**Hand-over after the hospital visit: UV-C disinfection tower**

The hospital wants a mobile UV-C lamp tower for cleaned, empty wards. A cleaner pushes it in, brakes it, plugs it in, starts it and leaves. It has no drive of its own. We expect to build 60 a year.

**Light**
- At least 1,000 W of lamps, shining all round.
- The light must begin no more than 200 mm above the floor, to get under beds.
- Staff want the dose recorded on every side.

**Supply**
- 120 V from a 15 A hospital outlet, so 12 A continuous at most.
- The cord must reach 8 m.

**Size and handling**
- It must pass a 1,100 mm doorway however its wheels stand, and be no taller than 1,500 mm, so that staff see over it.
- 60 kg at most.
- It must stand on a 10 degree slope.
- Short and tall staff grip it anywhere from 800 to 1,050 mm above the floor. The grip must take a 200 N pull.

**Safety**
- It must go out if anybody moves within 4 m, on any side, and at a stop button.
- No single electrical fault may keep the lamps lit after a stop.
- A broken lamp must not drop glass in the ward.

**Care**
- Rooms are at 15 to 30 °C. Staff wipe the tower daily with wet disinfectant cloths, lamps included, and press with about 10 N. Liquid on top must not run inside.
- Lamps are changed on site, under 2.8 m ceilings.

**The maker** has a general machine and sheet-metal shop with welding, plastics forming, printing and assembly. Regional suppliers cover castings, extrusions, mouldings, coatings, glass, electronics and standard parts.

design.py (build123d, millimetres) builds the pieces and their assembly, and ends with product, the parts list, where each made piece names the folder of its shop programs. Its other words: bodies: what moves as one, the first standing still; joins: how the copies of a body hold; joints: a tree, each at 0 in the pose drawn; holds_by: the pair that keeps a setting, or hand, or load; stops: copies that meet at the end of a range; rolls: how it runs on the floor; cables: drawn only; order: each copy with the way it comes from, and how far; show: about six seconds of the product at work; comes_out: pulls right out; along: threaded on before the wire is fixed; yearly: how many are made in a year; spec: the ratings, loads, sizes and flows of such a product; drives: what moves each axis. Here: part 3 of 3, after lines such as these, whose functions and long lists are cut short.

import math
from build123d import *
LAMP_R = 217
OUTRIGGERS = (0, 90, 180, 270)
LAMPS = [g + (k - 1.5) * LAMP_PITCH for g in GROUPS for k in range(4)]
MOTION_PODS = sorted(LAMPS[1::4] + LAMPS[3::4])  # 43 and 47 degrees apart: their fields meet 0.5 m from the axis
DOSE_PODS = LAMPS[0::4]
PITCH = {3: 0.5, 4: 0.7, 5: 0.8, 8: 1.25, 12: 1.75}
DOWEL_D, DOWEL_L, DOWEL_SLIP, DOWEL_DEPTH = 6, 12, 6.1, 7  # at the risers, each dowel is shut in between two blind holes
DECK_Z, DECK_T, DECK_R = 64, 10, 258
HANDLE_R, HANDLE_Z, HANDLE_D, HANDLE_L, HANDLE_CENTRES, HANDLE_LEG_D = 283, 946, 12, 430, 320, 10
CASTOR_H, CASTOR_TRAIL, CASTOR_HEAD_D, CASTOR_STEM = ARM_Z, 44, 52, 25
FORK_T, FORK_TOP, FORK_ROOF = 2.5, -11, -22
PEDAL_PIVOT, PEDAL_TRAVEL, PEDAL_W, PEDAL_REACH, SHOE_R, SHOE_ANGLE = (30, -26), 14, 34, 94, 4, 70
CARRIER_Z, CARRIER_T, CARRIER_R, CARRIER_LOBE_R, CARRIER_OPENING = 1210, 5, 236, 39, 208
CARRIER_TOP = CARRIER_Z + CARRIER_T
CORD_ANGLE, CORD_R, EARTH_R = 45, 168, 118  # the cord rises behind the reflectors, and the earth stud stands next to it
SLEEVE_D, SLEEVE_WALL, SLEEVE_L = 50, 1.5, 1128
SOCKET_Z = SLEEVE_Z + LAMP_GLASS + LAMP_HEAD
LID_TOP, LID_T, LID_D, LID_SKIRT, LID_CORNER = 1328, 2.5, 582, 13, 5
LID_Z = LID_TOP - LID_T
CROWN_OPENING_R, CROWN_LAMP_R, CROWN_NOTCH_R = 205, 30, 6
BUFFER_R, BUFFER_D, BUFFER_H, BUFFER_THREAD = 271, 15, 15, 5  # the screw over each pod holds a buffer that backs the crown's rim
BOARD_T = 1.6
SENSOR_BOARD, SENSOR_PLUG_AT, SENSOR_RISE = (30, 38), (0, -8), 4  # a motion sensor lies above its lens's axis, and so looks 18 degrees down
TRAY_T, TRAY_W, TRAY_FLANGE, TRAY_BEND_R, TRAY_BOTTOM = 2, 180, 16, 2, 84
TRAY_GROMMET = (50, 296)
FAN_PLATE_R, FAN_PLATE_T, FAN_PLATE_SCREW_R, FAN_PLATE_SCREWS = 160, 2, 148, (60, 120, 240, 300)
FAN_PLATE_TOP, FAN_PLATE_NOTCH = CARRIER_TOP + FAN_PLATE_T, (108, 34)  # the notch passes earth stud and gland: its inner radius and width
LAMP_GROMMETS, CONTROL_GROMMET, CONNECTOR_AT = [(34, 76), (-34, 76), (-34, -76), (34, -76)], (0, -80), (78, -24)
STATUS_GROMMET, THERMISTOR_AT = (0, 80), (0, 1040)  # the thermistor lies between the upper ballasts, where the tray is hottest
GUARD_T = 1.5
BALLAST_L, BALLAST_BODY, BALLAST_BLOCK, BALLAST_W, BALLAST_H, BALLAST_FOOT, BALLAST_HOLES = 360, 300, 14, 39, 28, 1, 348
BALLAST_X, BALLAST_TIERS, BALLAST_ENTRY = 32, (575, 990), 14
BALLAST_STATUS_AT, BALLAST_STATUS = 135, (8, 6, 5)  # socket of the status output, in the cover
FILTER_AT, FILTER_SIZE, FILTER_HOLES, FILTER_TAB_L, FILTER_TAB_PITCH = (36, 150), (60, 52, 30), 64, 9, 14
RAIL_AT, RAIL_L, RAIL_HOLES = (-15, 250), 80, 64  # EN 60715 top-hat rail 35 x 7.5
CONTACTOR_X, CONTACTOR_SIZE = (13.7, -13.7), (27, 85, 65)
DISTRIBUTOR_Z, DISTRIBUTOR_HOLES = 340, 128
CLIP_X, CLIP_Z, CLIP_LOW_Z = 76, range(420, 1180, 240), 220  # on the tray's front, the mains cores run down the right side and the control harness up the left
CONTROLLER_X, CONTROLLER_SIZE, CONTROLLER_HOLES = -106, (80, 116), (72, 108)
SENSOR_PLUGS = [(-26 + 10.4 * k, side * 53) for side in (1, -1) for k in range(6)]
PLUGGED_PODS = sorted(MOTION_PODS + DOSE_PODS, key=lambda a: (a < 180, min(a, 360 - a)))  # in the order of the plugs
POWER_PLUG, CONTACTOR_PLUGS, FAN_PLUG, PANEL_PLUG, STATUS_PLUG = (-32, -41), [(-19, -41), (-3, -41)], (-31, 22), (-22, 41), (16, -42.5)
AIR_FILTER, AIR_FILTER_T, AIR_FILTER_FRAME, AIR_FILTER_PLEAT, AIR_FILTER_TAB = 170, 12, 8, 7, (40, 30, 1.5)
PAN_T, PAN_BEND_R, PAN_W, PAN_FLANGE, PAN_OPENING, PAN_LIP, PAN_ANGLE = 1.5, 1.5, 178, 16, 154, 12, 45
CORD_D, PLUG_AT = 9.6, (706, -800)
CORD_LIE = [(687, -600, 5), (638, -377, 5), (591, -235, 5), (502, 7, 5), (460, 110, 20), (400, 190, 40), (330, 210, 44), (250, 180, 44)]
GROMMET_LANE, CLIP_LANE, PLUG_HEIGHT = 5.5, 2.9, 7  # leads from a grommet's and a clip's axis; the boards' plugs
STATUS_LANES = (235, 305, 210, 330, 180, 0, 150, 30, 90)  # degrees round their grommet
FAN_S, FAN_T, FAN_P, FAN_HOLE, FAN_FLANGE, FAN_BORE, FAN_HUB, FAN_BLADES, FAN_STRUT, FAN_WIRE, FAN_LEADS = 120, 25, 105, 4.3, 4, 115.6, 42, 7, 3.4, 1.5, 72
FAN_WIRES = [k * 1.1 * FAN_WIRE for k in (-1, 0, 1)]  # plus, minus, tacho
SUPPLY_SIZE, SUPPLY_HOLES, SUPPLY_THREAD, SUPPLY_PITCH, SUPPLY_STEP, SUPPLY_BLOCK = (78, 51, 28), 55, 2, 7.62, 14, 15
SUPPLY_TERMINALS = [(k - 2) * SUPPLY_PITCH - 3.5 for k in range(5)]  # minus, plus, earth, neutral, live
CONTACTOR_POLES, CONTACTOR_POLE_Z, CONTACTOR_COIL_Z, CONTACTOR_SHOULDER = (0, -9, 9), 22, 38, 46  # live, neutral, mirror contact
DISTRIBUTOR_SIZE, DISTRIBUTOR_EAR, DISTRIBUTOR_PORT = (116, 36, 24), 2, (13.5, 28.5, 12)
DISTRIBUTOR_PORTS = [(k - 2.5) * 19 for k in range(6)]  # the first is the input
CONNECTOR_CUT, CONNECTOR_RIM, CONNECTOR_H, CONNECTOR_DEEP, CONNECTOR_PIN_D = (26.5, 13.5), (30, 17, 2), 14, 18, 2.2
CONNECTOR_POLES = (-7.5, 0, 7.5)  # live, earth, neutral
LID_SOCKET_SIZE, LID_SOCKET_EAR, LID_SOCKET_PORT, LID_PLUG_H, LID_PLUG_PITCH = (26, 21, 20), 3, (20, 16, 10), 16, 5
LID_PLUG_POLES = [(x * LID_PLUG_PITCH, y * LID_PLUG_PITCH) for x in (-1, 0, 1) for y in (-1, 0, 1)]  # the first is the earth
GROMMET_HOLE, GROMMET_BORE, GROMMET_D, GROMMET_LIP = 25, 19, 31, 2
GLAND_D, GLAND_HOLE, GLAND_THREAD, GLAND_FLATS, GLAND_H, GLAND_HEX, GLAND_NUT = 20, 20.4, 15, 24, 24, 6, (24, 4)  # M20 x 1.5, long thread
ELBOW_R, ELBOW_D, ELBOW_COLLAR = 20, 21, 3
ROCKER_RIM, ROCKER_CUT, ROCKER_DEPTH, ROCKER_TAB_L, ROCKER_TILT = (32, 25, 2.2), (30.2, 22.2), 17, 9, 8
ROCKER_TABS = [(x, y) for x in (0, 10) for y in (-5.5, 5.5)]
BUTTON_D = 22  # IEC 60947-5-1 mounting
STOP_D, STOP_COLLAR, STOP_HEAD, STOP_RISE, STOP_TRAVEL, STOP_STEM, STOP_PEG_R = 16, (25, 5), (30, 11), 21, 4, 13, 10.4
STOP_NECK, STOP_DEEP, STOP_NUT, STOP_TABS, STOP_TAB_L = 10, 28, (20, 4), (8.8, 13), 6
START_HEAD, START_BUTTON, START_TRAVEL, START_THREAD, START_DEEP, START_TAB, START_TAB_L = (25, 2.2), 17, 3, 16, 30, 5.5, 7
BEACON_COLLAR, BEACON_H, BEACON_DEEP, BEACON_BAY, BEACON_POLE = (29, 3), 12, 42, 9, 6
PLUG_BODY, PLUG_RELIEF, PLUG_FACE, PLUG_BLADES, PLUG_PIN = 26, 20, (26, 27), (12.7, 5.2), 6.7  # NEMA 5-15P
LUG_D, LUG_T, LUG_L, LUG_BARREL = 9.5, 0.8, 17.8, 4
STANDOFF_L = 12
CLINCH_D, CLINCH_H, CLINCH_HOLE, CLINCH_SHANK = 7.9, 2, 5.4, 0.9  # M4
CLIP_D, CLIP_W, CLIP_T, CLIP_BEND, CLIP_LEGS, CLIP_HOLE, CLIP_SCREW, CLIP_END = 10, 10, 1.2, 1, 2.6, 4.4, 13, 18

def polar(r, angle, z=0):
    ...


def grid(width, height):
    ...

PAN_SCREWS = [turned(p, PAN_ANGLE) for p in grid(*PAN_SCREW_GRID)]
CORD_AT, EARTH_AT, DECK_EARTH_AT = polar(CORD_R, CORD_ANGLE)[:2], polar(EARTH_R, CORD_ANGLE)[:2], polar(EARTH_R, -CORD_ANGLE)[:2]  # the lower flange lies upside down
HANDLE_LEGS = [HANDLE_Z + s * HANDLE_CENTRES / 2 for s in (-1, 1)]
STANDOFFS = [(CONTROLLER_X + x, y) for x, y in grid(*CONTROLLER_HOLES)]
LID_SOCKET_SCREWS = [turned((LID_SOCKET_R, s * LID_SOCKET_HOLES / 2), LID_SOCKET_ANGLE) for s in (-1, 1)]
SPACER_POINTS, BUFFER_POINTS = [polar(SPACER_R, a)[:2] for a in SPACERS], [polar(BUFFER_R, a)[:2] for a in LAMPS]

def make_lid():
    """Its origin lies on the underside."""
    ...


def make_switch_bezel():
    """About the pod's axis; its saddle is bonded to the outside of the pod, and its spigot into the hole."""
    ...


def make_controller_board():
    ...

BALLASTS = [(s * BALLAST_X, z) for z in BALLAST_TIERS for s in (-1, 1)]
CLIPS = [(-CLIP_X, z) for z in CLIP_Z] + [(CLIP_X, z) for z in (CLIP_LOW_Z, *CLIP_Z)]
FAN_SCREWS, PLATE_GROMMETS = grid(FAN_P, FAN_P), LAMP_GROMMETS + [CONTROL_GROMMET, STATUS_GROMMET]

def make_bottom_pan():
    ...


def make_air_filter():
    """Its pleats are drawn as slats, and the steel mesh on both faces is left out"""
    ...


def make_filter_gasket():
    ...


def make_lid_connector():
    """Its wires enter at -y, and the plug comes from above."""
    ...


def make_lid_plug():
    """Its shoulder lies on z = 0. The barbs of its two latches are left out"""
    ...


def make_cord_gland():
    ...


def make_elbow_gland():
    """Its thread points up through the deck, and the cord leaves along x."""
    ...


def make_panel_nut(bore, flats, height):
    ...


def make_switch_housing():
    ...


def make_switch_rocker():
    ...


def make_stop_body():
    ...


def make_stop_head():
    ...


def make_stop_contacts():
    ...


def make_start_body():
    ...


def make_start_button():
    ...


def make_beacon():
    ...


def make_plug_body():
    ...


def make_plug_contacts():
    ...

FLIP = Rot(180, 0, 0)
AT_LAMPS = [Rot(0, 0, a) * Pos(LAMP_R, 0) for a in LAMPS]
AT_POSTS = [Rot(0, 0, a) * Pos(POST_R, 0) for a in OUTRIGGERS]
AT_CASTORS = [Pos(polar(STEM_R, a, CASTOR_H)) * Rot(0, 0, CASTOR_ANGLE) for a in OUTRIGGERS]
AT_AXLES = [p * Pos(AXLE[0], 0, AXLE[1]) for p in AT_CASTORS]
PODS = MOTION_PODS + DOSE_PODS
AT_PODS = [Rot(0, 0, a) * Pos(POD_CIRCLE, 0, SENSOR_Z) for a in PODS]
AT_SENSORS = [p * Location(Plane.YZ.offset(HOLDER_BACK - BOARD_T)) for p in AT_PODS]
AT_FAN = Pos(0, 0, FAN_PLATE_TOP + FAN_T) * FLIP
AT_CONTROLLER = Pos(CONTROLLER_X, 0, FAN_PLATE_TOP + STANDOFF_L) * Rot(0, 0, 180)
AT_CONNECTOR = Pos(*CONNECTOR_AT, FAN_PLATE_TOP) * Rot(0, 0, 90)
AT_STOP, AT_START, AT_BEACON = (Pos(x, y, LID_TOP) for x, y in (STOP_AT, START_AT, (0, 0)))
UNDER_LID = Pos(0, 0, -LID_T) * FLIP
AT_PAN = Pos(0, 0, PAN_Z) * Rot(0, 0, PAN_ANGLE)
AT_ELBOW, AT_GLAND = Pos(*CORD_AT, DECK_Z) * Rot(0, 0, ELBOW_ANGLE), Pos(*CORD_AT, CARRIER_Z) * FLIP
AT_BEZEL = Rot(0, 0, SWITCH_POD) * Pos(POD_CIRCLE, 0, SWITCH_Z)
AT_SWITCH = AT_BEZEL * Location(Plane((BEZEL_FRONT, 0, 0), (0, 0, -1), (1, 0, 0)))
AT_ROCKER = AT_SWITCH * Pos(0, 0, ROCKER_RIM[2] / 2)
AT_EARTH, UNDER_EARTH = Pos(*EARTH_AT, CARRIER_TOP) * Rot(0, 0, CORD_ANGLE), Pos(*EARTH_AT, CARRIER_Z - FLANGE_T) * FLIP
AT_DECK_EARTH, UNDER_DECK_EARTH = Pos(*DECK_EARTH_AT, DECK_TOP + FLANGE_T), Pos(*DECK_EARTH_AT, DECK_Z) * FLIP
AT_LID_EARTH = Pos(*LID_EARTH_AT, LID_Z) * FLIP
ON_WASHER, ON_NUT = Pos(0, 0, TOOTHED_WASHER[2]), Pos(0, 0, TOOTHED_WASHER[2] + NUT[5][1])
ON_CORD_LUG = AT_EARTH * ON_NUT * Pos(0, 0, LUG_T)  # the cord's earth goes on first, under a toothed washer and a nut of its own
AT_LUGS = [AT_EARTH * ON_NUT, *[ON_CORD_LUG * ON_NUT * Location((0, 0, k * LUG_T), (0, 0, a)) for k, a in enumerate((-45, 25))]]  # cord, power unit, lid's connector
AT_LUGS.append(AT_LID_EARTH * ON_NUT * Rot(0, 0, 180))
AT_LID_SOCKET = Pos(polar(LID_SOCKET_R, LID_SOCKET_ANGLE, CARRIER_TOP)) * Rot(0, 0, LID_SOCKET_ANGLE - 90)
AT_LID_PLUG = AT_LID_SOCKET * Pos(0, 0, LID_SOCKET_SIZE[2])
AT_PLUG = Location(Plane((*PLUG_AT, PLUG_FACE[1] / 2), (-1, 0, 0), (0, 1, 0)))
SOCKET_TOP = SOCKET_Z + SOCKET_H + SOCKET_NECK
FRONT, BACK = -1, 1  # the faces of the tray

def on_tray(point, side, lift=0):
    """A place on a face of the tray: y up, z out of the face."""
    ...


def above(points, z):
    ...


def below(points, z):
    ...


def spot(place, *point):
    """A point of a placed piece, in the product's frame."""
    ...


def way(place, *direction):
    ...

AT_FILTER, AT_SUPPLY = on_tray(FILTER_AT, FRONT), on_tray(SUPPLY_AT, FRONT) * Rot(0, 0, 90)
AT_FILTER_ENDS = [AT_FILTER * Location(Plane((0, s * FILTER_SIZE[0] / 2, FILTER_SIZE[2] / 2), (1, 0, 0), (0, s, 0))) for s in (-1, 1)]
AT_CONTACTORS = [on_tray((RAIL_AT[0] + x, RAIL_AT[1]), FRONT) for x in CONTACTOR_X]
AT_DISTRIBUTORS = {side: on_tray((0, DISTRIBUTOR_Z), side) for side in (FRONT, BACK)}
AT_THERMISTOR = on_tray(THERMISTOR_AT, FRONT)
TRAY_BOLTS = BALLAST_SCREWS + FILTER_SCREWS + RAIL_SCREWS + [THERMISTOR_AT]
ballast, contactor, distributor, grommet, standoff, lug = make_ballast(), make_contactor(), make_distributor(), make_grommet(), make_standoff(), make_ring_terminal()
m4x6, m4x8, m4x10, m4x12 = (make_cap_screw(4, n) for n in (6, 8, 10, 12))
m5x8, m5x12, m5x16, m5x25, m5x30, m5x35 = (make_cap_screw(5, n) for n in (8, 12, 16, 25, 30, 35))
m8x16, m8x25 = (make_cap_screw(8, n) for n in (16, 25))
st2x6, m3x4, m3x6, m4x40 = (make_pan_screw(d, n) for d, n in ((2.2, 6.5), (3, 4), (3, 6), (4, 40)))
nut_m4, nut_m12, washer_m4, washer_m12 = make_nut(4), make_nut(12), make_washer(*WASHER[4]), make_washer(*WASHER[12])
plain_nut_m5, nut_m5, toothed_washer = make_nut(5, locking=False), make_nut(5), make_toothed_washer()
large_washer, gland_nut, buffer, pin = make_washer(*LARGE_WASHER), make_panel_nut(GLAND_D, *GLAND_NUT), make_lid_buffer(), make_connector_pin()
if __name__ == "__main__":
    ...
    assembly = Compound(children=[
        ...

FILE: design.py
        *[p * m4x40 for p in below(FAN_SCREWS, CARRIER_TOP - CLINCH_H - GUARD_T)],  # Fan screw
        *[p * nut_m4 for p in above(FAN_SCREWS, FAN_PLATE_TOP + FAN_T + GUARD_T)],  # Fan nut
        *[p * standoff for p in above(STANDOFFS, FAN_PLATE_TOP)],  # Standoff
        *[p * m3x6 for p in below(STANDOFFS, CARRIER_TOP)],  # Standoff screw
        AT_CONTROLLER * make_controller_board(),  # Controller board-1
        *[AT_CONTROLLER * p * m3x6 for p in above(grid(*CONTROLLER_HOLES), BOARD_T)],  # Controller screw
        AT_PAN * make_bottom_pan(),  # Bottom pan-1
        *[p * m4x10 for p in below(PAN_SCREWS, DECK_Z - PAN_T)],  # Pan screw
        AT_PAN * Pos(0, 0, PAN_T) * make_air_filter(),  # Air filter-1

        AT_PAN * Pos(0, 0, PAN_T + AIR_FILTER_T) * make_filter_gasket(),  # Air filter gasket-1
        AT_ELBOW * make_elbow_gland(),  # Elbow gland-1
        AT_ELBOW * Pos(0, 0, DECK_T) * gland_nut,  # Elbow nut-1
        AT_GLAND * make_cord_gland(),  # Cord gland-1
        AT_GLAND * Pos(0, 0, -CARRIER_T) * FLIP * gland_nut,  # Gland nut-1
        AT_BEZEL * make_switch_bezel(),  # Switch bezel-1
        AT_SWITCH * make_switch_housing(),  # Main switch housing-1
        AT_ROCKER * Rot(0, ROCKER_TILT, 0) * make_switch_rocker(),  # Main switch rocker-1
        UNDER_EARTH * ON_WASHER * m5x35,  # Earth stud-1
        UNDER_DECK_EARTH * ON_WASHER * m5x30,  # Deck earth screw-1
        AT_LID_EARTH * UNDER_LID * m5x16,  # Lid earth stud-1
        *[p * toothed_washer for p in (UNDER_EARTH, AT_EARTH, UNDER_DECK_EARTH, AT_DECK_EARTH, AT_LID_EARTH, ON_CORD_LUG)],  # Earth washer
        *[p * ON_WASHER * plain_nut_m5 for p in (AT_EARTH, AT_LID_EARTH, ON_CORD_LUG)],  # Earth nut
        *[p * lug for p in AT_LUGS],  # Earth ring terminal
        *[p * nut_m5 for p in (AT_LUGS[2] * Pos(0, 0, LUG_T), AT_LUGS[3] * Pos(0, 0, LUG_T), AT_DECK_EARTH * ON_WASHER)],  # Earth lock nut
        AT_LID_SOCKET * make_lid_connector(),  # Lid connector-1
        *[p * m4x8 for p in above(LID_SOCKET_SCREWS, CARRIER_TOP + LID_SOCKET_EAR)],  # Connector screw
        AT_LID_PLUG * make_lid_plug(),  # Lid plug-1
        AT_PLUG * make_plug_body(),  # Mains plug-1
        AT_PLUG * make_plug_contacts(),  # Plug contacts-1
        Pos(0, 0, LID_Z) * make_lid(),  # Lid-1
        *[p * m5x12 for p in above(SPACER_POINTS, LID_TOP)],  # Lid screw
        *[p * Pos(0, 0, LID_TOP) * m8x16 for p in AT_POSTS],  # Post top screw
        *[p * buffer for p in above(BUFFER_POINTS, LID_Z)],  # Lid buffer
        *[p * m4x6 for p in above(BUFFER_POINTS, LID_TOP)],  # Buffer screw
        AT_STOP * make_stop_body(),  # Stop button body-1
        AT_STOP * make_stop_head(),  # Stop button head-1
        AT_STOP * UNDER_LID * make_panel_nut(STOP_D, *STOP_NUT),  # Stop button nut-1
        AT_STOP * make_stop_contacts(),  # Stop button contacts-1
        AT_START * make_start_body(),  # Start button body-1
        AT_START * make_start_button(),  # Start button-1
        AT_START * UNDER_LID * make_panel_nut(BUTTON_D, 25, 3),  # Start button nut-1
        AT_BEACON * make_beacon(),  # Beacon-1
        AT_BEACON * UNDER_LID * make_panel_nut(BUTTON_D, 26, 5),  # Beacon nut-1
    ])

# ---------------------------------------------------------------- wiring


def wire(d, finish, *corners):
    """A cable along straight runs between corners, which it rounds at four diameters where there is room."""
    corners = [Vector(*c) for c in corners]
    runs = [(b - a).normalized() for a, b in zip(corners, corners[1:])]
    reach = [0, *(4 * d * math.tan(math.radians(u.get_angle(v)) / 2) for u, v in zip(runs, runs[1:])), 0]
    room = [min(1, 0.98 * (b - a).length / max(r + s, 1)) for a, b, r, s in zip(corners, corners[1:], reach, reach[1:])]
    points = [(corners[0], runs[0])]
    for k in range(1, len(runs)):
        back = reach[k] * min(room[k - 1], room[k])
        points += [(corners[k] - runs[k - 1] * back, runs[k - 1]), (corners[k] + runs[k] * back, runs[k])]
    points.append((corners[-1], runs[-1]))
    return {"d": d, "finish": finish, "through": [["frame", [round(v, 2) for v in p], [round(v, 4) for v in u]] for p, u in points]}


def leave(place, point, direction, length):
    """The end of a lead on its terminal, and the first corner after it."""
    return [spot(place, *point), spot(place, *(Vector(*point) + Vector(*direction) * length))]


def enter(place, point, direction, length):
    return leave(place, point, direction, length)[::-1]


def onto_controller(plug, z, pin=0):
    x, y, top = spot(AT_CONTROLLER, plug[0] + pin, plug[1], BOARD_T + PLUG_HEIGHT)
    return [(x, y, z), (x, y, top)]


def through_grommet(at, angle, low, high):
    x, y, _ = Vector(*at) + Vector(polar(GROMMET_LANE, angle))
    return [(x, y, low), (x, y, high)]


def in_clips(side, angle, lane, *levels):
    """A lead in the clips at the tray's left (-1) or right (1) side."""
    x, y, _ = polar(lane, angle)
    return [(side * CLIP_X + x, y - (TRAY_T + CLIP_D) / 2 - CLIP_T, z) for z in levels]


def port(side, k, pole=1):
    """A lead that leaves a distributor's port."""
    return leave(AT_DISTRIBUTORS[side], (DISTRIBUTOR_PORTS[k], 9 * (pole - 1), DISTRIBUTOR_SIZE[2] - DISTRIBUTOR_PORT[2]), (0, 0, 1), 36)


def contactor_pole(k, x, end, length, depth=CONTACTOR_POLE_Z):
    return leave(AT_CONTACTORS[k], (x, end * CONTACTOR_SIZE[1] / 2, depth), (0, end, 0), length)


def filter_tab(pole, end, length):
    return leave(AT_FILTER_ENDS[end > 0], ((pole - 1) * FILTER_TAB_PITCH, 0, FILTER_TAB_L), (0, 0, 1), length)


def supply_terminal(k, length):
    return leave(AT_SUPPLY, (SUPPLY_SIZE[0] / 2 - 4.5, SUPPLY_TERMINALS[k], SUPPLY_BLOCK + 1.5), (1, 0, 0), length)


def switch_tab(k):
    """A core that leaves the switch and passes beside the lamp's way out."""
    corners = leave(AT_SWITCH, (*ROCKER_TABS[k], -ROCKER_DEPTH - ROCKER_TAB_L), (0, 0, -1), 9 + 3 * (k % 2))
    return corners + [spot(AT_BEZEL, x, -35 + 3 * (k % 2), -ROCKER_TABS[k][0]) for x in (-4, -40)]


def connector_pole(pole):
    return enter(AT_CONNECTOR, (CONNECTOR_POLES[pole], 0, CONNECTOR_H / 2), (0, 0, 1), 38 + 3 * pole)


def earth_lug(k, length):
    return leave(AT_LUGS[k], (LUG_L, 0, LUG_BARREL / 2), (1, 0, 0), length)


def into_lid_connector(x, length):
    return enter(AT_LID_SOCKET, (x, -LID_SOCKET_SIZE[1] / 2, LID_SOCKET_SIZE[2] / 2), (0, -1, 0), length)


def off_lid_plug(pole, z):
    x, y, top = spot(AT_LID_PLUG, *LID_PLUG_POLES[pole], LID_PLUG_H)
    return [(x, y, top), (x, y, z)]


LIVE, NEUTRAL, EARTH = "black plastic", "white plastic", "green plastic"
CORD_END = (*CORD_AT, CARRIER_TOP + 22)


def mains_wiring():
    core = lambda finish, *corners: wire(2.5, finish, *corners)
    cord = wire(CORD_D, "black rubber", *leave(AT_PLUG, (0, 0, PLUG_BODY + PLUG_RELIEF), (0, 0, 1), 40), *CORD_LIE, spot(AT_ELBOW, ELBOW_R, 0, -ELBOW_R))
    cord["through"] += wire(CORD_D, "black rubber", spot(AT_ELBOW, 0, 0, 0), CORD_END)["through"]
    split = [CORD_END, (*CORD_AT, CORD_END[2] + 16)]
    cord_earth = earth_lug(0, 11)
    to_socket = into_lid_connector(LID_SOCKET_PORT[1] / 2, 9)
    round_plate = [polar(FAN_PLATE_R + 5, a, to_socket[0][2]) for a in (CORD_ANGLE + 9, CORD_ANGLE + 20, CORD_ANGLE + 31)]  # clear of the power unit's way out
    slack = [(x, y, LID_Z - 29) for x, y in ((-30, 110), (-30, 35), (150, 35), (150, 75), (70, 85), (70, 141))]  # more than the lid's other leads have, so that it is strained last
    cables = [
        cord,
        core(LIVE, *split, *switch_tab(2)[::-1]),
        core(NEUTRAL, *split, *switch_tab(3)[::-1]),
        core(EARTH, *split, (*cord_earth[1][:2], split[1][2]), *cord_earth[::-1]),
        core(LIVE, *switch_tab(0), *connector_pole(0)),
        core(NEUTRAL, *switch_tab(1), *connector_pole(2)),
        core(EARTH, *earth_lug(1, 22), *connector_pole(1)),
        core(EARTH, *earth_lug(2, 10), *round_plate, *to_socket),
        core(EARTH, *off_lid_plug(0, slack[0][2]), *slack, *earth_lug(3, 14)[::-1]),
        wire(7, "grey plastic", *port(FRONT, 5), *[(TRAY_GROMMET[0], port(side, 0)[1][1], TRAY_GROMMET[1]) for side in (FRONT, BACK)], *port(BACK, 0)[::-1]),
    ]
    for pole, finish, terminal in ((0, LIVE, 4), (1, EARTH, 2), (2, NEUTRAL, 3)):
        line, inlet = filter_tab(pole, -1, 19 - 3 * pole), port(FRONT, 0, pole)
        down = in_clips(1, 90 - 120 * pole, CLIP_LANE, CLIP_Z[-1] + 20, CLIP_LOW_Z - 25) + [(CLIP_X + 3 - 3 * pole, line[0][1], z) for z in (FILTER_AT[1] + 15, line[1][2])]
        beside = [(RAIL_AT[0] + RAIL_L / 2 - 5 + 3 * pole, -CONTACTOR_POLE_Z, z) for z in (RAIL_AT[1] - 20, RAIL_AT[1] + 59 + 3 * pole)]
        to_inlet = [(inlet[1][0] + 3 * pole, inlet[1][1], RAIL_AT[1] + 62), *inlet[::-1]]
        cables += [
            core(finish, *leave(AT_CONNECTOR, (CONNECTOR_POLES[pole], 0, -CONNECTOR_DEEP), (0, 0, -1), 12), *down, *line[::-1]),
            core(finish, *filter_tab(pole, 1, 12), *supply_terminal(terminal, 24 + 3 * (terminal - 2))[::-1]),
        ]
        if finish == EARTH:
            cables.append(core(finish, *filter_tab(pole, 1, 16), *beside, *to_inlet))
            continue
        x = CONTACTOR_POLES[pole // 2]
        cables += [
            core(finish, *filter_tab(pole, 1, 16), *beside, *contactor_pole(0, x, 1, 16.5 + 3 * pole)[::-1]),
            core(finish, *contactor_pole(0, x, -1, 14 + 2 * pole), *contactor_pole(1, x, -1, 14 + 2 * pole)[::-1]),
            core(finish, *contactor_pole(1, x, 1, 12), *to_inlet),
        ]
    return cables


def ballast_wiring():
    """Each ballast takes a three-core feed from a port of its own, and gives a four-core lead to each of two lamps in its quarter of the ring."""
    cables, block = [], BALLAST_BODY / 2 + BALLAST_BLOCK
    for sx in (-1, 1):
        for side in (FRONT, BACK):
            mirrored = lambda points: [(sx * x, side * y, z) for x, y, z in points]
            lower, upper = (on_tray((BALLAST_X, z), BACK) for z in BALLAST_TIERS)
            for k, place, between in ((1, lower, []), (2, upper, [spot(lower, BALLAST_X - 6, y, BALLAST_ENTRY) for y in (-block, block + 30)])):
                start = port(BACK, k)
                cables.append(wire(5, "grey plastic", *mirrored([*start, (*start[1][:2], DISTRIBUTOR_Z + 32), *between, *enter(place, (0, -block, BALLAST_ENTRY), (0, -1, 0), 17)])))
            for a, lane, place, x in zip(LAMPS, (-40, 20, 80, 140), (upper, lower, lower, upper), (-9, -9, 9, 9)):
                corners = leave(place, (x, block, BALLAST_ENTRY), (0, 1, 0), 13)
                if place is lower:
                    corners += [spot(upper, x, y, BALLAST_H + 7) for y in (-BALLAST_L / 2, 60)]
                corners += through_grommet(LAMP_GROMMETS[0], lane, CARRIER_Z - 14, SOCKET_Z + 8)
                cables.append(wire(5, "white plastic", *mirrored(corners + [polar(LAMP_R, a, SOCKET_TOP + 27), polar(LAMP_R, a, SOCKET_TOP)])))
    return cables


def status_wiring():
    """A two-core lead from each ballast's status output and one from the thermistor. They rise between the ballasts, apart from the lamp leads."""
    cables, starts = [], []
    for side in (FRONT, BACK):
        for x, z in BALLASTS:
            corners = leave(on_tray((x, z), side), (0, BALLAST_STATUS_AT, BALLAST_H + BALLAST_STATUS[2]), (0, 0, 1), 9)
            starts.append(corners + [(math.copysign(3 if z == BALLAST_TIERS[0] else 7, x), *corners[1][1:])])
    starts.append(leave(AT_THERMISTOR, (0, LUG_L, LUG_BARREL / 2), (0, 1, 0), 10) + [spot(AT_THERMISTOR, 0, LUG_L + 40, 8)])
    for k, (start, lane) in enumerate(zip(starts, STATUS_LANES)):
        low, high = CARRIER_Z - 5 - 2.5 * k, SOCKET_TOP - 2 + 2.3 * k
        x, y, _ = Vector(*STATUS_GROMMET) + Vector(polar(GROMMET_BORE / 2 - 2.5, lane))
        end = onto_controller(STATUS_PLUG, high, 2 * k - 8)
        beside = [(-FAN_S / 2 + 15, end[0][1] + 5, high), (end[0][0] + 14, end[0][1] + 5, high)]
        cables.append(wire(2.2, "grey plastic", *start, (*start[-1][:2], low), (x, y, low), (x, y, high), *beside, *end))
    return cables


def control_wiring():
    cables, high = [], SOCKET_TOP
    off_supply = lambda k: [*supply_terminal(k, 14), (-CLIP_X + 3 * k, -28, RAIL_AT[1] - 30)]
    off_contactor = lambda k: [*contactor_pole(k, CONTACTOR_POLES[2] / 2, 1, 22 - 6 * k, CONTACTOR_COIL_Z), (-CLIP_X + 5 * k, -CONTACTOR_COIL_Z, DISTRIBUTOR_Z - 25)]
    rising = [
        (2, "red plastic", off_supply(1), onto_controller(POWER_PLUG, high - 6, 1.25)),
        (4, "grey plastic", off_contactor(0), onto_controller(CONTACTOR_PLUGS[0], high)),
        (2, "blue plastic", off_supply(0), onto_controller(POWER_PLUG, high - 4, -1.25)),
        (4, "grey plastic", off_contactor(1), onto_controller(CONTACTOR_PLUGS[1], high + 5)),
    ]
    for k, (d, finish, start, end) in enumerate(rising):
        clipped = in_clips(-1, 90 * k, CLIP_LANE, CLIP_Z[0] - 25, CLIP_Z[-1] + 20)
        past_fan = (-FAN_S / 2 - 6 - 2 * k, -FAN_S / 2 - 6, end[0][2])
        cables.append(wire(d, finish, *start, *clipped, *through_grommet(CONTROL_GROMMET, 90 * k, CARRIER_Z - 15, end[0][2]), past_fan, *end))
    for k, finish in enumerate(("red plastic", "blue plastic", "yellow plastic")):
        start, z = leave(AT_FAN, (FAN_WIRES[k], -FAN_LEADS, FAN_WIRE), (0, -1, 0), 7), high - 5 - 1.6 * k
        cables.append(wire(FAN_WIRE, finish, *start, (*start[1][:2], z), (FAN_WIRES[k], 0, z), *onto_controller(FAN_PLUG, z, 2.5 * (k - 1))))
    ends = [enter(AT_STOP, (x, y, -STOP_DEEP - STOP_TAB_L), (0, 0, -1), 20 + 2 * k) for k, (x, y) in enumerate(grid(*STOP_TABS))]
    for place, pole, deep in ((AT_START, START_TAB, START_DEEP + START_TAB_L), (AT_BEACON, BEACON_POLE, BEACON_DEEP - BEACON_BAY + 4)):
        ends += [enter(place, (s * pole, 0, -deep), (0, 0, -1), 16 - 2 * s) for s in (-1, 1)]
    for k, end in enumerate(ends):
        z = LID_Z - 24 + 1.6 * k
        loop = [(x, y, z) for x, y in ((-90, 110), (-80, -70))]  # the lid lifts 300 mm before its plug is pulled
        cables.append(wire(1.5, "blue plastic", *off_lid_plug(k + 1, z), *loop, *end))
    start, over = into_lid_connector(0, 27)[::-1], LID_Z - 34
    cables.append(wire(5.5, "grey plastic", *start, (*start[1][:2], over), *onto_controller(PANEL_PLUG, over)))
    for a, plug in zip(PLUGGED_PODS, SENSOR_PLUGS):
        corners = leave(AT_SENSORS[PODS.index(a)], (*SENSOR_PLUG_AT, -PLUG_HEIGHT), (0, 0, -1), 8)
        corners += [spot(AT_PODS[PODS.index(a)], x, -CROWN_LAMP_R - 1, SENSOR_PLUG_AT[1]) for x in (-5, -50)]  # beside the lamp's way out
        cables.append(wire(3, "grey plastic", *corners, *onto_controller(plug, corners[0][2])))
    return cables


# ---------------------------------------------------------------- product


def each(name, count, first=1):
    return [f"{name}-{k}" for k in range(first, first + count)]


def made(folder, material, finish="aluminium", **more):
    return {"folder": folder, "material": material, "finish": finish, **more}


def bought(name, material, finish, grams, *threads, **more):
    return {"bought": name, "material": material, "finish": finish, "grams": grams, **({"threads": list(threads)} if threads else {}), **more}


def thread(male, d, pitch, start, end):
    return {"male": male, "d": d, "pitch": pitch, "from": list(start), "to": list(end)}


def put(copies, source, travel):
    return {"put": [copies] if isinstance(copies, str) else copies, "from": list(source), "travel": travel}


def from_side(copy, angle, rise):
    """Comes in radially, so far above its place, and is then lowered or raised into it."""
    return {"put": [copy], "path": [[0, 0, rise], [round(v, 2) for v in polar(LAMP_R, angle)]]}


def group(name, first, *steps):
    return {"group": name, "steps": [{"put": [first]}, *steps]}


TOP, BOTTOM, TO_FRONT, TO_BACK = (0, 0, 1), (0, 0, -1), (0, FRONT, 0), (0, BACK, 0)
PLATE, SHEET = "aluminium 6061-T6", "aluminium 5052-H32"
CASTOR = "swivel castor 127 x 32, M12 x 25 stem, ball bearings, tread brake, 100 kg"
CASTOR_PARTS = ("Castor head", "Castor fork", "Castor pedal", "Castor wheel", "Castor tyre")
FAN = "axial fan with brushless motor, 120 x 120 x 25, 24 V 3.8 W, 135 m3/h, tacho output"
SWITCH = "rocker switch with thermal circuit breaker 15 A 250 V, 2-pole, IP54, cut-out 30.2 x 22.2"
STOP = "emergency stop switch, low mushroom head 30 mm, twist release, 2 NC, IP65, for a 16.2 mm hole"
START = "stainless start push button, momentary, 1 NO, 5 A, IP65, for a 22.3 mm hole"
BEACON = "signal lamp 22 mm, LED, 24 V 0.5 W, red, IP65, screw terminals"
FILTER = "mains filter 250 V 16 A, 6.3 mm tabs"
CONNECTOR = "snap-in panel connector, 3-pole, keyed and latching, earth leading, 16 A 250 V, cut-out 26.5 x 13.5"
LID_CONNECTOR = "surface-mounted connector with cable plug, 8 poles and leading earth, keyed and latching, 16 A 250 V"
GLAND = "brass cable gland M20 x 1.5, long thread, with locknut, for 9.6 mm cord"
ELBOW = "brass elbow cable gland M20 x 1.5, long thread, with locknut, for 9.6 mm cord"
CASSETTE = "pleated air filter cassette 170 x 170 x 12, MERV 11, steel mesh on both faces, foam gasket, pull tab"
PLUG = "hospital-grade mains plug NEMA 5-15P, earthed, 15 A, moulded on SJT 14/3 cord"
# Screws that go into metal take medium thread locker, except those of the crown, the lid, the lamp springs and the earth points.
FASTENERS = {
    "ISO2338 6x12": ("Deck dowel", "Riser dowel", "Core dowel"),
    "ISO10642 M4x16": ("Cup screw",),
    "ISO10642 M8x20": ("Core screw",),
    "ISO10642 M8x25": ("Riser screw",),
    "ISO10642 M8x35": ("Arm screw",),
    "ISO4762 M8x25": ("Post screw",),
    "ISO4762 M8x16": ("Carrier screw", "Post top screw"),
    "ISO4762 M5x35": ("Earth stud",),
    "ISO4762 M5x30": ("Deck earth screw",),
    "ISO4762 M5x25": ("Handle screw",),
    "ISO4762 M5x16": ("Lid earth stud",),
    "ISO4762 M5x12": ("Spacer screw", "Lid screw"),
    "ISO4762 M5x8": ("Fan plate screw",),
    "ISO4762 M4x12": ("Collar screw", "Clip screw", "Distributor screw"),
    "ISO4762 M4x10": ("Tray screw", "Ear screw", "Pan screw", "Crown screw"),
    "ISO4762 M4x8": ("Spring screw", "Connector screw"),
    "ISO4762 M4x6": ("Buffer screw",),
    "ISO7045 M4x40": ("Fan screw",),
    "ISO7045 M3x6": ("Standoff screw", "Controller screw"),
    "ISO7045 M3x4": ("Supply screw",),  # the supply allows 2 mm inside its base
    "TAPPING 2.2x6.5": ("Sensor screw",),
    "ISO7040 M12": ("Castor nut",),
    "ISO7040 M5": ("Earth lock nut",),
    "ISO10511 M4": ("Tray nut", "Clip nut", "Ear nut", "Fan nut", "Distributor nut"),
    "CLINCH M4": ("Fan clinch nut",),
    "ISO4032 M5": ("Earth nut",),
    "ISO7089 M12": ("Castor washer",),
    "ISO7089 M4": ("Clip washer",),
}
N, CORNERS = len(LAMPS), range(1, len(OUTRIGGERS) + 1)
POSTS = [*each("Handle post", 2), *each("Post", 2)]  # the second handle post carries the cord's pegs
WINDOWS = each("Motion lens", len(MOTION_PODS)) + each("Dose diffuser", len(DOSE_PODS))
SENSORS = each("Motion board", len(MOTION_PODS)) + each("Dose board", len(DOSE_PODS))
LIFT = LID_Z - DECK_Z  # clears the whole tower


def outrigger_steps(k):
    outward, inward = (way(AT_POSTS[k - 1], s, 0, 0) for s in (1, -1))
    held = {1: ["Handle-1"], 2: each("Cord peg", 2)}.get(k)
    handle = [put(held, outward, 10), put(each("Handle screw", 2, 2 * k - 1), inward, 30)] if held else []
    steps = group(f"outrigger {k}", f"Outrigger arm-{k}", put(POSTS[k - 1], TOP, 10), put(f"Post screw-{k}", BOTTOM, 40), *handle)
    riser, arm = (from_side(copy, OUTRIGGERS[k - 1], DOWEL_DEPTH + 1) for copy in (f"Riser-{k}", f"@outrigger {k}"))
    return [riser, put(each("Riser screw", 2, 2 * k - 1), BOTTOM, 30), put(f"Riser dowel-{k}", TOP, 20), steps, arm]


def braces_of(k):
    return each("Reflector brace", 2, (k - 1) // 4 * 2 + 1)


def reflector_steps(k):
    """Each reflector goes in by itself, through the windows of its cup and collar. The first of a group brings the braces with it."""
    outward, inward = (way(AT_LAMPS[k - 1], s, 0, 0) for s in (1, -1))
    at_ends, on_braces = put(each("Reflector rivet", 2, 2 * k - 1), outward, 80), put(each("Brace rivet", 4, 4 * k - 3), outward, 80)
    if k % 4 != 1:
        return [put(f"Reflector-{k}", outward, 90), at_ends, on_braces]
    braced = group(f"reflector {k}", f"Reflector-{k}", put(braces_of(k), inward, 20), on_braces)
    return [braced, put(f"@reflector {k}", outward, LAMP_R), at_ends]


def sensor_steps(k):
    inward = way(AT_PODS[k], -1, 0, 0)
    return [put(copies, inward, 25) for copies in (WINDOWS[k], f"Sensor holder-{k + 1}", SENSORS[k], each("Sensor screw", 2, 2 * k + 1))]


def lamp_steps(k):
    """Sleeve, rings and lamp go together on the bench, and in or out as one."""
    steps = group(f"lamp {k}", f"Quartz sleeve-{k}", put(f"Lower sleeve ring-{k}", BOTTOM, 20), put(f"UV lamp-{k}", TOP, SLEEVE_L + 20), put(f"Upper sleeve ring-{k}", TOP, 60))
    return [steps, put(f"@lamp {k}", TOP, LIFT + 10)]


def all_castors(joint, value):
    return {f"{joint} {k}": value for k in CORNERS}


product = {
    "name": "UV-C disinfection tower",
    "yearly": 60,
    "pieces": {
        "Deck": made("deck", PLATE),
        "Riser": made("riser", PLATE),
        "Outrigger arm": made("outrigger_arm", PLATE),
        "Post": made("post", PLATE),
        "Handle post": made("handle_post", "aluminium 7075-T6"),
        "Cord peg": made("cord_peg", PLATE),
        "Core": made("core", PLATE),
        "Core flange": made("core_flange", PLATE),
        "Carrier": made("carrier", PLATE),
        "Lamp cup": made("lamp_cup", PLATE),
        "Lamp collar": made("lamp_collar", PLATE),
        "Reflector": made("reflector", SHEET, "polished aluminium"),
        "Reflector brace": made("reflector_brace", SHEET),
        "Lower sleeve ring": made("sleeve_ring", "silicone", "light grey rubber"),
        "Upper sleeve ring": made("sleeve_ring", "silicone", "light grey rubber"),
        "Socket spring": made("socket_spring", "stainless spring steel 301", "stainless steel", flexible=True),
        "Crown": made("crown", "ABS V0", "#1c2f86 paint"),
        "Sensor holder": made("sensor_holder", "PA12", "black plastic"),
        "Dose diffuser": made("dose_diffuser", "PTFE", "white plastic"),
        "Motion board": made("motion_board", "FR4", "green plastic"),
        "Dose board": made("dose_board", "FR4", "green plastic"),
        "Controller board": made("controller_board", "FR4", "green plastic"),
        "Lid": made("lid", SHEET, "dark grey paint"),
        "Lid spacer": made("lid_spacer", PLATE),
        "Switch bezel": made("switch_bezel", "ABS V0", "#1c2f86 paint"),
        "Ballast tray": made("ballast_tray", SHEET),
        "Foot grid": made("foot_grid", SHEET),
        "Fan plate": made("fan_plate", SHEET),
        "Bottom pan": made("bottom_pan", SHEET),
        "Handle": bought("bar handle 12 x 430, 320 centres, M5", "stainless steel 304", "stainless steel", 410, *[thread(False, 5, PITCH[5], (0, 0, z - HANDLE_Z), (15, 0, z - HANDLE_Z)) for z in HANDLE_LEGS]),
        "Castor head": bought(CASTOR, "steel", "chrome", 170, thread(True, 12, PITCH[12], (0, 0, 0), (0, 0, CASTOR_STEM))),
        "Castor fork": bought(CASTOR, "steel", "chrome", 330),
        "Castor pedal": bought(CASTOR, "PA6-GF30", "grey plastic", 45),
        "Castor wheel": bought(CASTOR, "PP", "light grey plastic", 170),
        "Castor tyre": bought(CASTOR, "TPE", "#4c5866 rubber", 170),
        "Quartz sleeve": bought("fused quartz tube 50 x 1.5 x 1128, fire-polished ends, in FEP shatter film", "quartz glass", "clear", 604),
        "UV lamp": bought("UV-C germicidal amalgam lamp T8, 75 W, 254 nm, ozone-free, FEP shatter-coated, single-ended G10q", "quartz glass", "#d8f6ff plastic", 208),
        "Lamp socket": bought("G10q four-pin lamp socket, ceramic, 600 V 2 A", "ceramic", "white plastic", 22),
        "Motion lens": bought("PIR Fresnel dome lens 24.6 mm with flange, focal length 12.5, 100 degrees, 5 m", "HDPE", "white plastic", 2),
        "Ballast": bought("electronic ballast for 2 x 75 W UV-C lamps, 120 V 165 W, programmed start, inrush limiter, fuse, thermal cut-out, isolated lamp status output", "steel", "white paint", 330),
        "Mains filter": bought(FILTER, "steel", "zinc steel", 164),
        "Filter terminals": bought(FILTER, "PBT-GF30", "black plastic", 3),
        "DIN rail": bought("top-hat rail EN 60715 35 x 7.5, 80 long", "steel", "zinc steel", 27),
        "Contactor": bought("modular contactor 2 NO, 25 A 250 V, with NC mirror contact, coil 24 V DC 2 W, rail clip", "PA6", "light grey plastic", 160),
        "Power supply": bought("enclosed power supply 24 V 25 W, 1.1 A, 78 x 51 x 28", "aluminium", "aluminium", 170, *[thread(False, 3, PITCH[3], (s * SUPPLY_HOLES / 2, 0, 0), (s * SUPPLY_HOLES / 2, 0, SUPPLY_THREAD + 1)) for s in (-1, 1)]),
        "Distributor": bought("pluggable distribution block, 3-pole, 1 in and 5 out, keyed and latching, shrouded, 16 A 250 V", "PA6 V0", "white plastic", 85),
        "Unit connector": bought(CONNECTOR, "PA6 V0", "white plastic", 6.5),
        "Connector pin": bought(CONNECTOR, "brass", "nickel", 0.8),
        "Lid connector": bought(LID_CONNECTOR, "PA6 V0", "white plastic", 14),
        "Lid plug": bought(LID_CONNECTOR, "PA6 V0", "white plastic", 11),
        "Thermistor": bought("NTC thermistor 10k in an M4 ring lug, insulated, with leads", "copper", "nickel", 1.6),
        "Air filter": bought(CASSETTE, "steel", "light grey paint", 130),
        "Air filter gasket": bought(CASSETTE, "foam", "black rubber", 2),
        "Lid buffer": bought("rubber buffer 15 x 15, one tapped M4 insert, chloroprene", "rubber", "black rubber", 5, thread(False, 4, PITCH[4], (0, 0, 0), (0, 0, -BUFFER_THREAD))),
        "Crown washer": bought("large washer ISO7093 M4, 12 x 1", "stainless steel 304", "stainless steel", 0.8),
        "Grommet": bought("rubber grommet for a 25 mm hole, 25 x 19, 2 mm panel", "rubber", "black rubber", 3),
        "Fan frame": bought(FAN, "PBT-GF30", "black plastic", 102),
        "Fan rotor": bought(FAN, "PBT-GF30", "dark grey plastic", 70),
        "Fan guard": bought("wire finger guard for a 120 mm fan", "steel", "chrome", 35),
        "Standoff": bought("brass hexagon standoff M3 x 12, tapped through", "brass", "brass", 2, thread(False, 3, PITCH[3], (0, 0, 0), (0, 0, STANDOFF_L))),
        "Harness clip": bought("nylon P-clip 10 mm, 10 wide, M4, black", "PA6", "black plastic", 0.85),
        "Earth washer": bought("toothed lock washer DIN 6798 A 5.3", "stainless steel 304", "stainless steel", 0.3),
        "Reflector rivet": bought("aluminium blind rivet ISO 15977 3.2 x 6", "aluminium", "aluminium", 0.3, set=True),
        "Brace rivet": bought("aluminium blind rivet ISO 15977 3.2 x 6, as set in two sheets", "aluminium", "aluminium", 0.3, set=True),
        "Cord gland": bought(GLAND, "brass", "nickel", 52, thread(True, GLAND_D, 1.5, (0, 0, 0), (0, 0, -GLAND_THREAD))),
        "Elbow gland": bought(ELBOW, "brass", "nickel", 95, thread(True, GLAND_D, 1.5, (0, 0, 0), (0, 0, GLAND_THREAD))),
        **{name: bought(unit, "brass", "nickel", 5, thread(False, GLAND_D, 1.5, (0, 0, 0), (0, 0, GLAND_NUT[1]))) for name, unit in (("Gland nut", GLAND), ("Elbow nut", ELBOW))},
        "Main switch housing": bought(SWITCH, "PA6", "black plastic", 16),
        "Main switch rocker": bought(SWITCH, "PC", "red plastic", 4),
        "Earth ring terminal": bought("insulated crimp ring terminal for an M5 stud, 14 AWG", "copper", "blue plastic", 0.9),
        "Mains plug": bought(PLUG, "PVC", "black rubber", 20),
        "Plug contacts": bought(PLUG, "brass", "brass", 7),
        "Stop button body": bought(STOP, "PA6", "yellow plastic", 5, thread(True, STOP_D, 1, (0, 0, 0), (0, 0, -STOP_NECK))),
        "Stop button head": bought(STOP, "PA6", "red plastic", 5),
        "Stop button nut": bought(STOP, "PA6", "grey plastic", 1.5, thread(False, STOP_D, 1, (0, 0, 0), (0, 0, STOP_NUT[1]))),

        "Stop button contacts": bought(STOP, "PA6", "grey plastic", 7),
        "Start button body": bought(START, "stainless steel 304", "stainless steel", 29, thread(True, BUTTON_D, 1, (0, 0, 0), (0, 0, -START_THREAD))),
        "Start button": bought(START, "stainless steel 304", "stainless steel", 5),
        "Start button nut": bought(START, "brass", "nickel", 5, thread(False, BUTTON_D, 1, (0, 0, 0), (0, 0, 3))),
        "Beacon": bought(BEACON, "PC", "red plastic", 18, thread(True, BUTTON_D, 1.5, (0, 0, 0), (0, 0, -BEACON_DEEP))),
        "Beacon nut": bought(BEACON, "PA6", "black plastic", 2, thread(False, BUTTON_D, 1.5, (0, 0, 0), (0, 0, 5))),
        **{name: {"bought": size, "material": "stainless steel 304", "finish": "stainless steel"} for size, names in FASTENERS.items() for name in names},
    },
    "bodies": {
        "frame": ["Deck-1"],
        **{f"fork {k}": [f"Castor fork-{k}"] for k in CORNERS},
        **{f"wheel {k}": [f"Castor wheel-{k}", f"Castor tyre-{k}"] for k in CORNERS},
        **{f"pedal {k}": [f"Castor pedal-{k}"] for k in CORNERS},
        "fan rotor": ["Fan rotor-1"],
        "stop head": ["Stop button head-1"],
        "start button": ["Start button-1"],
        "rocker": ["Main switch rocker-1"],
        "air filter": ["Air filter-1", "Air filter gasket-1"],
    },
    "joins": [
        *[[flange, "Core-1", "weld"] for flange in each("Core flange", 2)],  # TIG fillet welds
        *[[f"Deck dowel-{k}", "Deck-1", "press"] for k in CORNERS],  # m6 pins tapped into H7 holes, a transition fit
        *[[f"Riser dowel-{k}", f"Riser-{k}", "press"] for k in CORNERS],  # likewise
        *[[dowel, "Core flange-2", "press"] for dowel in each("Core dowel", 2)],  # likewise
        *[[copy, "Crown-1", "glue"] for copy in (*each("Sensor holder", len(PODS)), "Switch bezel-1")],  # gap-filling methacrylate
        *[[f"Reflector rivet-{2 * k - n}", f"Lamp {end}-{k}", "stake"] for k in range(1, N + 1) for n, end in ((1, "cup"), (0, "collar"))],  # set by pulling its mandrel
        *[[rivet, braces_of(k)[n // 2], "stake"] for k in range(1, N + 1) for n, rivet in enumerate(each("Brace rivet", 4, 4 * k - 3))],  # likewise
        *[[f"{end} sleeve ring-{k}", f"Quartz sleeve-{k}", "press"] for end in ("Lower", "Upper") for k in range(1, N + 1)],  # stretched on by hand
        *[[contactor, "DIN rail-1", "snap"] for contactor in each("Contactor", 2)],
        *[[nut, "Fan plate-1", "press"] for nut in each("Fan clinch nut", 4)],  # the sheet flows into the shank's groove
        ["Main switch housing-1", "Switch bezel-1", "snap"],
        ["Unit connector-1", "Fan plate-1", "snap"],
    ],
    "joints": [
        *[{"name": f"swivel {k}", "type": "hinge", "on": "frame", "moves": f"fork {k}", "at": spot(p, 0, 0, FORK_TOP), "axis": [0, 0, 1]} for k, p in zip(CORNERS, AT_CASTORS)],
        *[{"name": f"wheel {k}", "type": "hinge", "on": f"fork {k}", "moves": f"wheel {k}", "at": spot(p, 0, 0, 0), "axis": way(p, 0, 1, 0)} for k, p in zip(CORNERS, AT_AXLES)],
        *[{"name": f"brake {k}", "type": "hinge", "on": f"fork {k}", "moves": f"pedal {k}", "at": spot(p, PEDAL_PIVOT[0], 0, PEDAL_PIVOT[1]), "axis": way(p, 0, 1, 0), "range": [0, PEDAL_TRAVEL], "holds_by": [f"Castor pedal-{k}", f"Castor fork-{k}"]} for k, p in zip(CORNERS, AT_CASTORS)],
        {"name": "fan", "type": "hinge", "on": "frame", "moves": "fan rotor", "at": spot(AT_FAN, 0, 0, FAN_STRUT), "axis": way(AT_FAN, 0, 0, 1)},  # turning forward, it draws air up the core
        {"name": "stop", "type": "slide", "on": "frame", "moves": "stop head", "at": spot(AT_STOP, 0, 0, STOP_COLLAR[1]), "axis": [0, 0, -1], "range": [0, STOP_TRAVEL], "holds_by": ["Stop button head-1", "Stop button body-1"]},  # it latches down; the twist that frees it is left out
        {"name": "start", "type": "slide", "on": "frame", "moves": "start button", "at": spot(AT_START, 0, 0, 0), "axis": [0, 0, -1], "range": [0, START_TRAVEL], "holds_by": ["Start button-1", "Start button body-1"]},
        {"name": "main switch", "type": "hinge", "on": "frame", "moves": "rocker", "at": spot(AT_ROCKER, 0, 0, 0), "axis": way(AT_ROCKER, 0, -1, 0), "range": [0, 2 * ROCKER_TILT], "holds_by": ["Main switch rocker-1", "Main switch housing-1"]},
        {"name": "air filter", "type": "slide", "on": "frame", "moves": "air filter", "at": spot(AT_PAN, 0, 0, PAN_T), "axis": way(AT_PAN, 0, 1, 0), "range": [0, AIR_FILTER + 10], "comes_out": True, "holds_by": ["Air filter gasket-1", "Deck-1"]},
    ],
    "stops": [
        {"joint": "air filter", "at": 0, "between": ["Air filter-1", "Bottom pan-1"]},
        *[{"joint": f"brake {k}", "at": 0, "between": [f"Castor pedal-{k}", f"Castor fork-{k}"]} for k in CORNERS],
        *[{"joint": f"brake {k}", "at": PEDAL_TRAVEL, "between": [f"Castor pedal-{k}", f"Castor tyre-{k}"]} for k in CORNERS],
    ],
    "drives": [{"joint": "fan", "by": ["Fan frame-1", "Fan rotor-1"], "rated": 0.01, "peak": 0.02, "speed": 13800}],
    "rolls": {"along": way(AT_CASTORS[0], -1, 0, 0), "wheels": [[f"wheel {k}", f"Castor tyre-{k}"] for k in CORNERS]},
    # Cables are drawn as one line each, without their plugs and receptacles
    # 120 V, 11.2 A: cord, a gland in the deck and one in the carrier, main switch with its 15 A breaker, the power unit's connector, filter,
    # two contactors in series, two distributors, eight ballasts with a plug each. The power unit is connected at its top only.
    # Earth: cord to the stud, whose toothed washers bite into core flange and carrier. The cord's lug has a nut of its own; above it lie a wire through the lid's plug
    # to the lid's stud, and one through the unit's connector to the filter, the tray, the supply and every ballast. A screw with toothed washers bonds the deck to the lower flange.
    # The lid's plug also carries the stop loop, start and beacon, on to the controller by an eight-core lead: the lid comes right off with no earth nut undone,
    # and no contactor can close until it is plugged in again. The earth pin makes first and breaks last.
    # Inner wiring has 600 V fluoropolymer insulation. Mains cores are 14 AWG, with piggyback receptacles where two share a tab; the ballasts' feeds are 18 AWG.
    # Air, about 40 m3/h: in through the filter, up the core past the ballasts (120 W, 9 K), through the fan, out under the lid's skirt and down the sleeves.
    # 24 V, 1.1 A from the supply, which is fed ahead of the contactors; the controller draws 0.5 A at most and makes 3.3 V for itself and the sensors.
    # Lamps: one four-core lead each from its ballast; they preheat and strike when both contactors close.
    # Contactors, 24 V 85 mA: a four-core lead each, for coil and mirror contact. One MOSFET and one NC contact of the stop button lie in series with each coil.
    # The first contactor's lead ends in a four-way plug and the second's in a five-way plug, so that they cannot be swapped.
    # The processor switches one contactor. A latch holds the other, which any motion sensor, the stop button or the watchdog clears without software.
    # The start button, as it is let go, arms that latch for one cycle, through both mirror contacts: a welded contactor or a stuck button prevents the next start.
    # Power-up, a dip of the supply, the stop button, the watchdog and a timer of two minutes each cancel a pending start, also without software.
    # The fan's tacho, the tray's thermistor and each ballast's status output, closed while both its lamps burn, go to the controller at 3.3 V.
    # A stalled fan, a tray over 70 C or a dark lamp ends the cycle as failed; the beacon flashes, and the remote names the cause.
    # Fan, 24 V 160 mA, beacon, 24 V 20 mA, and the red warning lights behind the four diffusers, 3.3 V 150 mA: one MOSFET each.
    # Eight motion boards with three-core leads, four dose boards with four-core leads, each on a keyed plug.
    # The hand remote and the door sensor work by radio; they are accessories, and are left out
    "cables": mains_wiring() + ballast_wiring() + status_wiring() + control_wiring(),
    "order": [
        {"put": ["Deck-1"]},
        put(each("Deck dowel", 4), TOP, 20),
        put(each("Lamp cup", N), TOP, 20),
        put(each("Cup screw", 2 * N), BOTTOM, 20),
        put("Elbow gland-1", BOTTOM, 20),
        put("Elbow nut-1", TOP, 20),
        group("core", "Core-1", put("Core flange-1", BOTTOM, 20), put("Core flange-2", TOP, 20), put(each("Core dowel", 2), TOP, 20)),
        put("@core", TOP, 100),
        put(each("Core screw", 6), BOTTOM, 30),
        *[put(copy, BOTTOM, 35) for copy in ("Earth washer-3", "Deck earth screw-1")],
        *[from_side(copy, -CORD_ANGLE, 100) for copy in ("Earth washer-4", "Earth lock nut-3")],
        group(
            "carrier",
            "Carrier-1",
            put(each("Lamp collar", N) + ["Cord gland-1"], BOTTOM, 20),
            put(each("Collar screw", 2 * N) + each("Lid spacer", 8) + ["Gland nut-1"], TOP, 20),
            put(each("Spacer screw", 8), BOTTOM, 60),
        ),
        put("@carrier", TOP, 60),
        put(each("Carrier screw", 6), TOP, 30),
        *[from_side(copy, CORD_ANGLE, -100) for copy in ("Earth washer-1", "Earth stud-1")],
        *[put(copy, TOP, 25) for copy in ("Earth washer-2", "Earth nut-1", "Earth ring terminal-1", "Earth washer-6", "Earth nut-3", *each("Earth ring terminal", 2, 2), "Earth lock nut-1")],
        put("Lid connector-1", TOP, 20),
        put(each("Connector screw", 2), TOP, 30),
        *[step for k in range(1, N + 1) for step in reflector_steps(k)],
        *[step for k in CORNERS for step in outrigger_steps(k)],
        put(each("Arm screw", 8), TOP, 40),
        *[put([f"{part}-{k}" for part in CASTOR_PARTS], BOTTOM, 30) for k in CORNERS],
        put(each("Castor washer", 4), TOP, 30),
        put(each("Castor nut", 4), TOP, 30),
        put("Bottom pan-1", BOTTOM, 20),
        put(each("Pan screw", len(PAN_SCREWS)), BOTTOM, 30),
        put(["Air filter-1", "Air filter gasket-1"], way(AT_PAN, 0, 1, 0), DECK_R + AIR_FILTER / 2),
        group(
            "crown",
            "Crown-1",
            put("Switch bezel-1", way(AT_BEZEL, 1, 0, 0), 20),
            *[step for k in range(len(PODS)) for step in sensor_steps(k)],
            put(["Main switch housing-1", "Main switch rocker-1"], way(AT_BEZEL, 1, 0, 0), 30),
        ),
        put("@crown", TOP, 120),
        put(each("Crown washer", 8), TOP, 120),
        put(each("Crown screw", 8), TOP, 120),
        group(
            "power unit",
            "Ballast tray-1",
            put("Grommet-1", TO_FRONT, 10),
            put(["Mains filter-1", *each("Filter terminals", 2)], TO_FRONT, 20),
            put([*each("Ballast", 4), "DIN rail-1", "Thermistor-1", "Power supply-1", "Distributor-1"], TO_FRONT, 20),
            *[put(each(name, len(CLIPS)), TO_FRONT, 20) for name in ("Harness clip", "Clip washer")],
            put([*each("Ballast", 4, 5), "Distributor-2", *each("Supply screw", 2)], TO_BACK, 20),
            put(each("Tray screw", len(TRAY_BOLTS)) + each("Distributor screw", 2) + each("Clip screw", len(CLIPS)), TO_FRONT, 40),
            put(each("Tray nut", len(TRAY_BOLTS)) + each("Distributor nut", 2) + each("Clip nut", len(CLIPS)), TO_BACK, 40),
            put("Foot grid-1", BOTTOM, 10),
            put(each("Ear screw", 2, 3), BOTTOM, 20),
            put(each("Ear nut", 2, 3), TOP, 12),
            *[put(contactor, TO_FRONT, 20) for contactor in each("Contactor", 2)],
            group("fan plate", "Fan plate-1", put(each("Fan clinch nut", 4), BOTTOM, 10)),
            put("@fan plate", TOP, 10),
            put(each("Ear screw", 2) + each("Grommet", len(PLATE_GROMMETS), 2) + each("Standoff", 4), TOP, 20),
            put(["Unit connector-1", *each("Connector pin", 3)], TOP, 20),
            put(each("Ear nut", 2) + each("Standoff screw", 4), BOTTOM, 12),
            put("Fan guard-2", BOTTOM, 14),
            put(each("Fan screw", 4), BOTTOM, 45),
            put(["Fan frame-1", "Fan rotor-1"], TOP, 45),
            put("Fan guard-1", TOP, 20),
            put(each("Fan nut", 4), TOP, 20),
            put("Controller board-1", TOP, 30),
            put(each("Controller screw", 4), TOP, 30),
        ),
        put("@power unit", TOP, LIFT + 10),
        put(each("Fan plate screw", 4), TOP, 120),
        *[step for k in range(1, N + 1) for step in lamp_steps(k)],
        *[put(each(name, N), TOP, 140) for name in ("Lamp socket", "Socket spring", "Spring screw")],
        group(
            "lid",
            "Lid-1",
            put(["Stop button body-1", "Stop button head-1"], TOP, 20),
            put(["Start button body-1", "Start button-1"], TOP, 50),
            put(["Beacon-1", "Lid earth stud-1"], TOP, 50),
            put(["Stop button nut-1", "Start button nut-1", "Beacon nut-1", *each("Lid buffer", N)], BOTTOM, 50),
            put("Stop button contacts-1", BOTTOM, 40),
            put(each("Buffer screw", N), TOP, 20),
            *[put(copy, BOTTOM, 25) for copy in ("Earth washer-5", "Earth nut-2", "Earth ring terminal-4", "Earth lock nut-2")],
        ),
        put("Lid plug-1", TOP, 20),  # on the lid's leads, while the lid is held above the crown
        put("@lid", TOP, 110),
        put(each("Lid screw", 8) + each("Post top screw", 4), TOP, 30),
        put(["Mains plug-1", "Plug contacts-1"], TOP, 30),  # moulded on the cord, which is threaded through both glands before the reflectors go in
    ],
    "show": [
        {"move": all_castors("swivel", 90), "seconds": 0.6},
        {"move": all_castors("swivel", 0), "seconds": 0.6},
        {"move": {"roll": 400}, "seconds": 1.5},
        {"move": all_castors("brake", PEDAL_TRAVEL), "seconds": 0.5},
        {"move": {"start": START_TRAVEL}, "seconds": 0.3},
        {"move": {"start": 0}, "light": True, "seconds": 0.3},
        {"move": {"fan": 2160}, "light": True, "seconds": 2.2, "steady": True},
    ],
    "spec": {"grams": 47300, "volts": 120, "watts": 1345, "loads": [{"on": "Handle-1", "newtons": 200, "way": [1, 0, 0]}]},
}
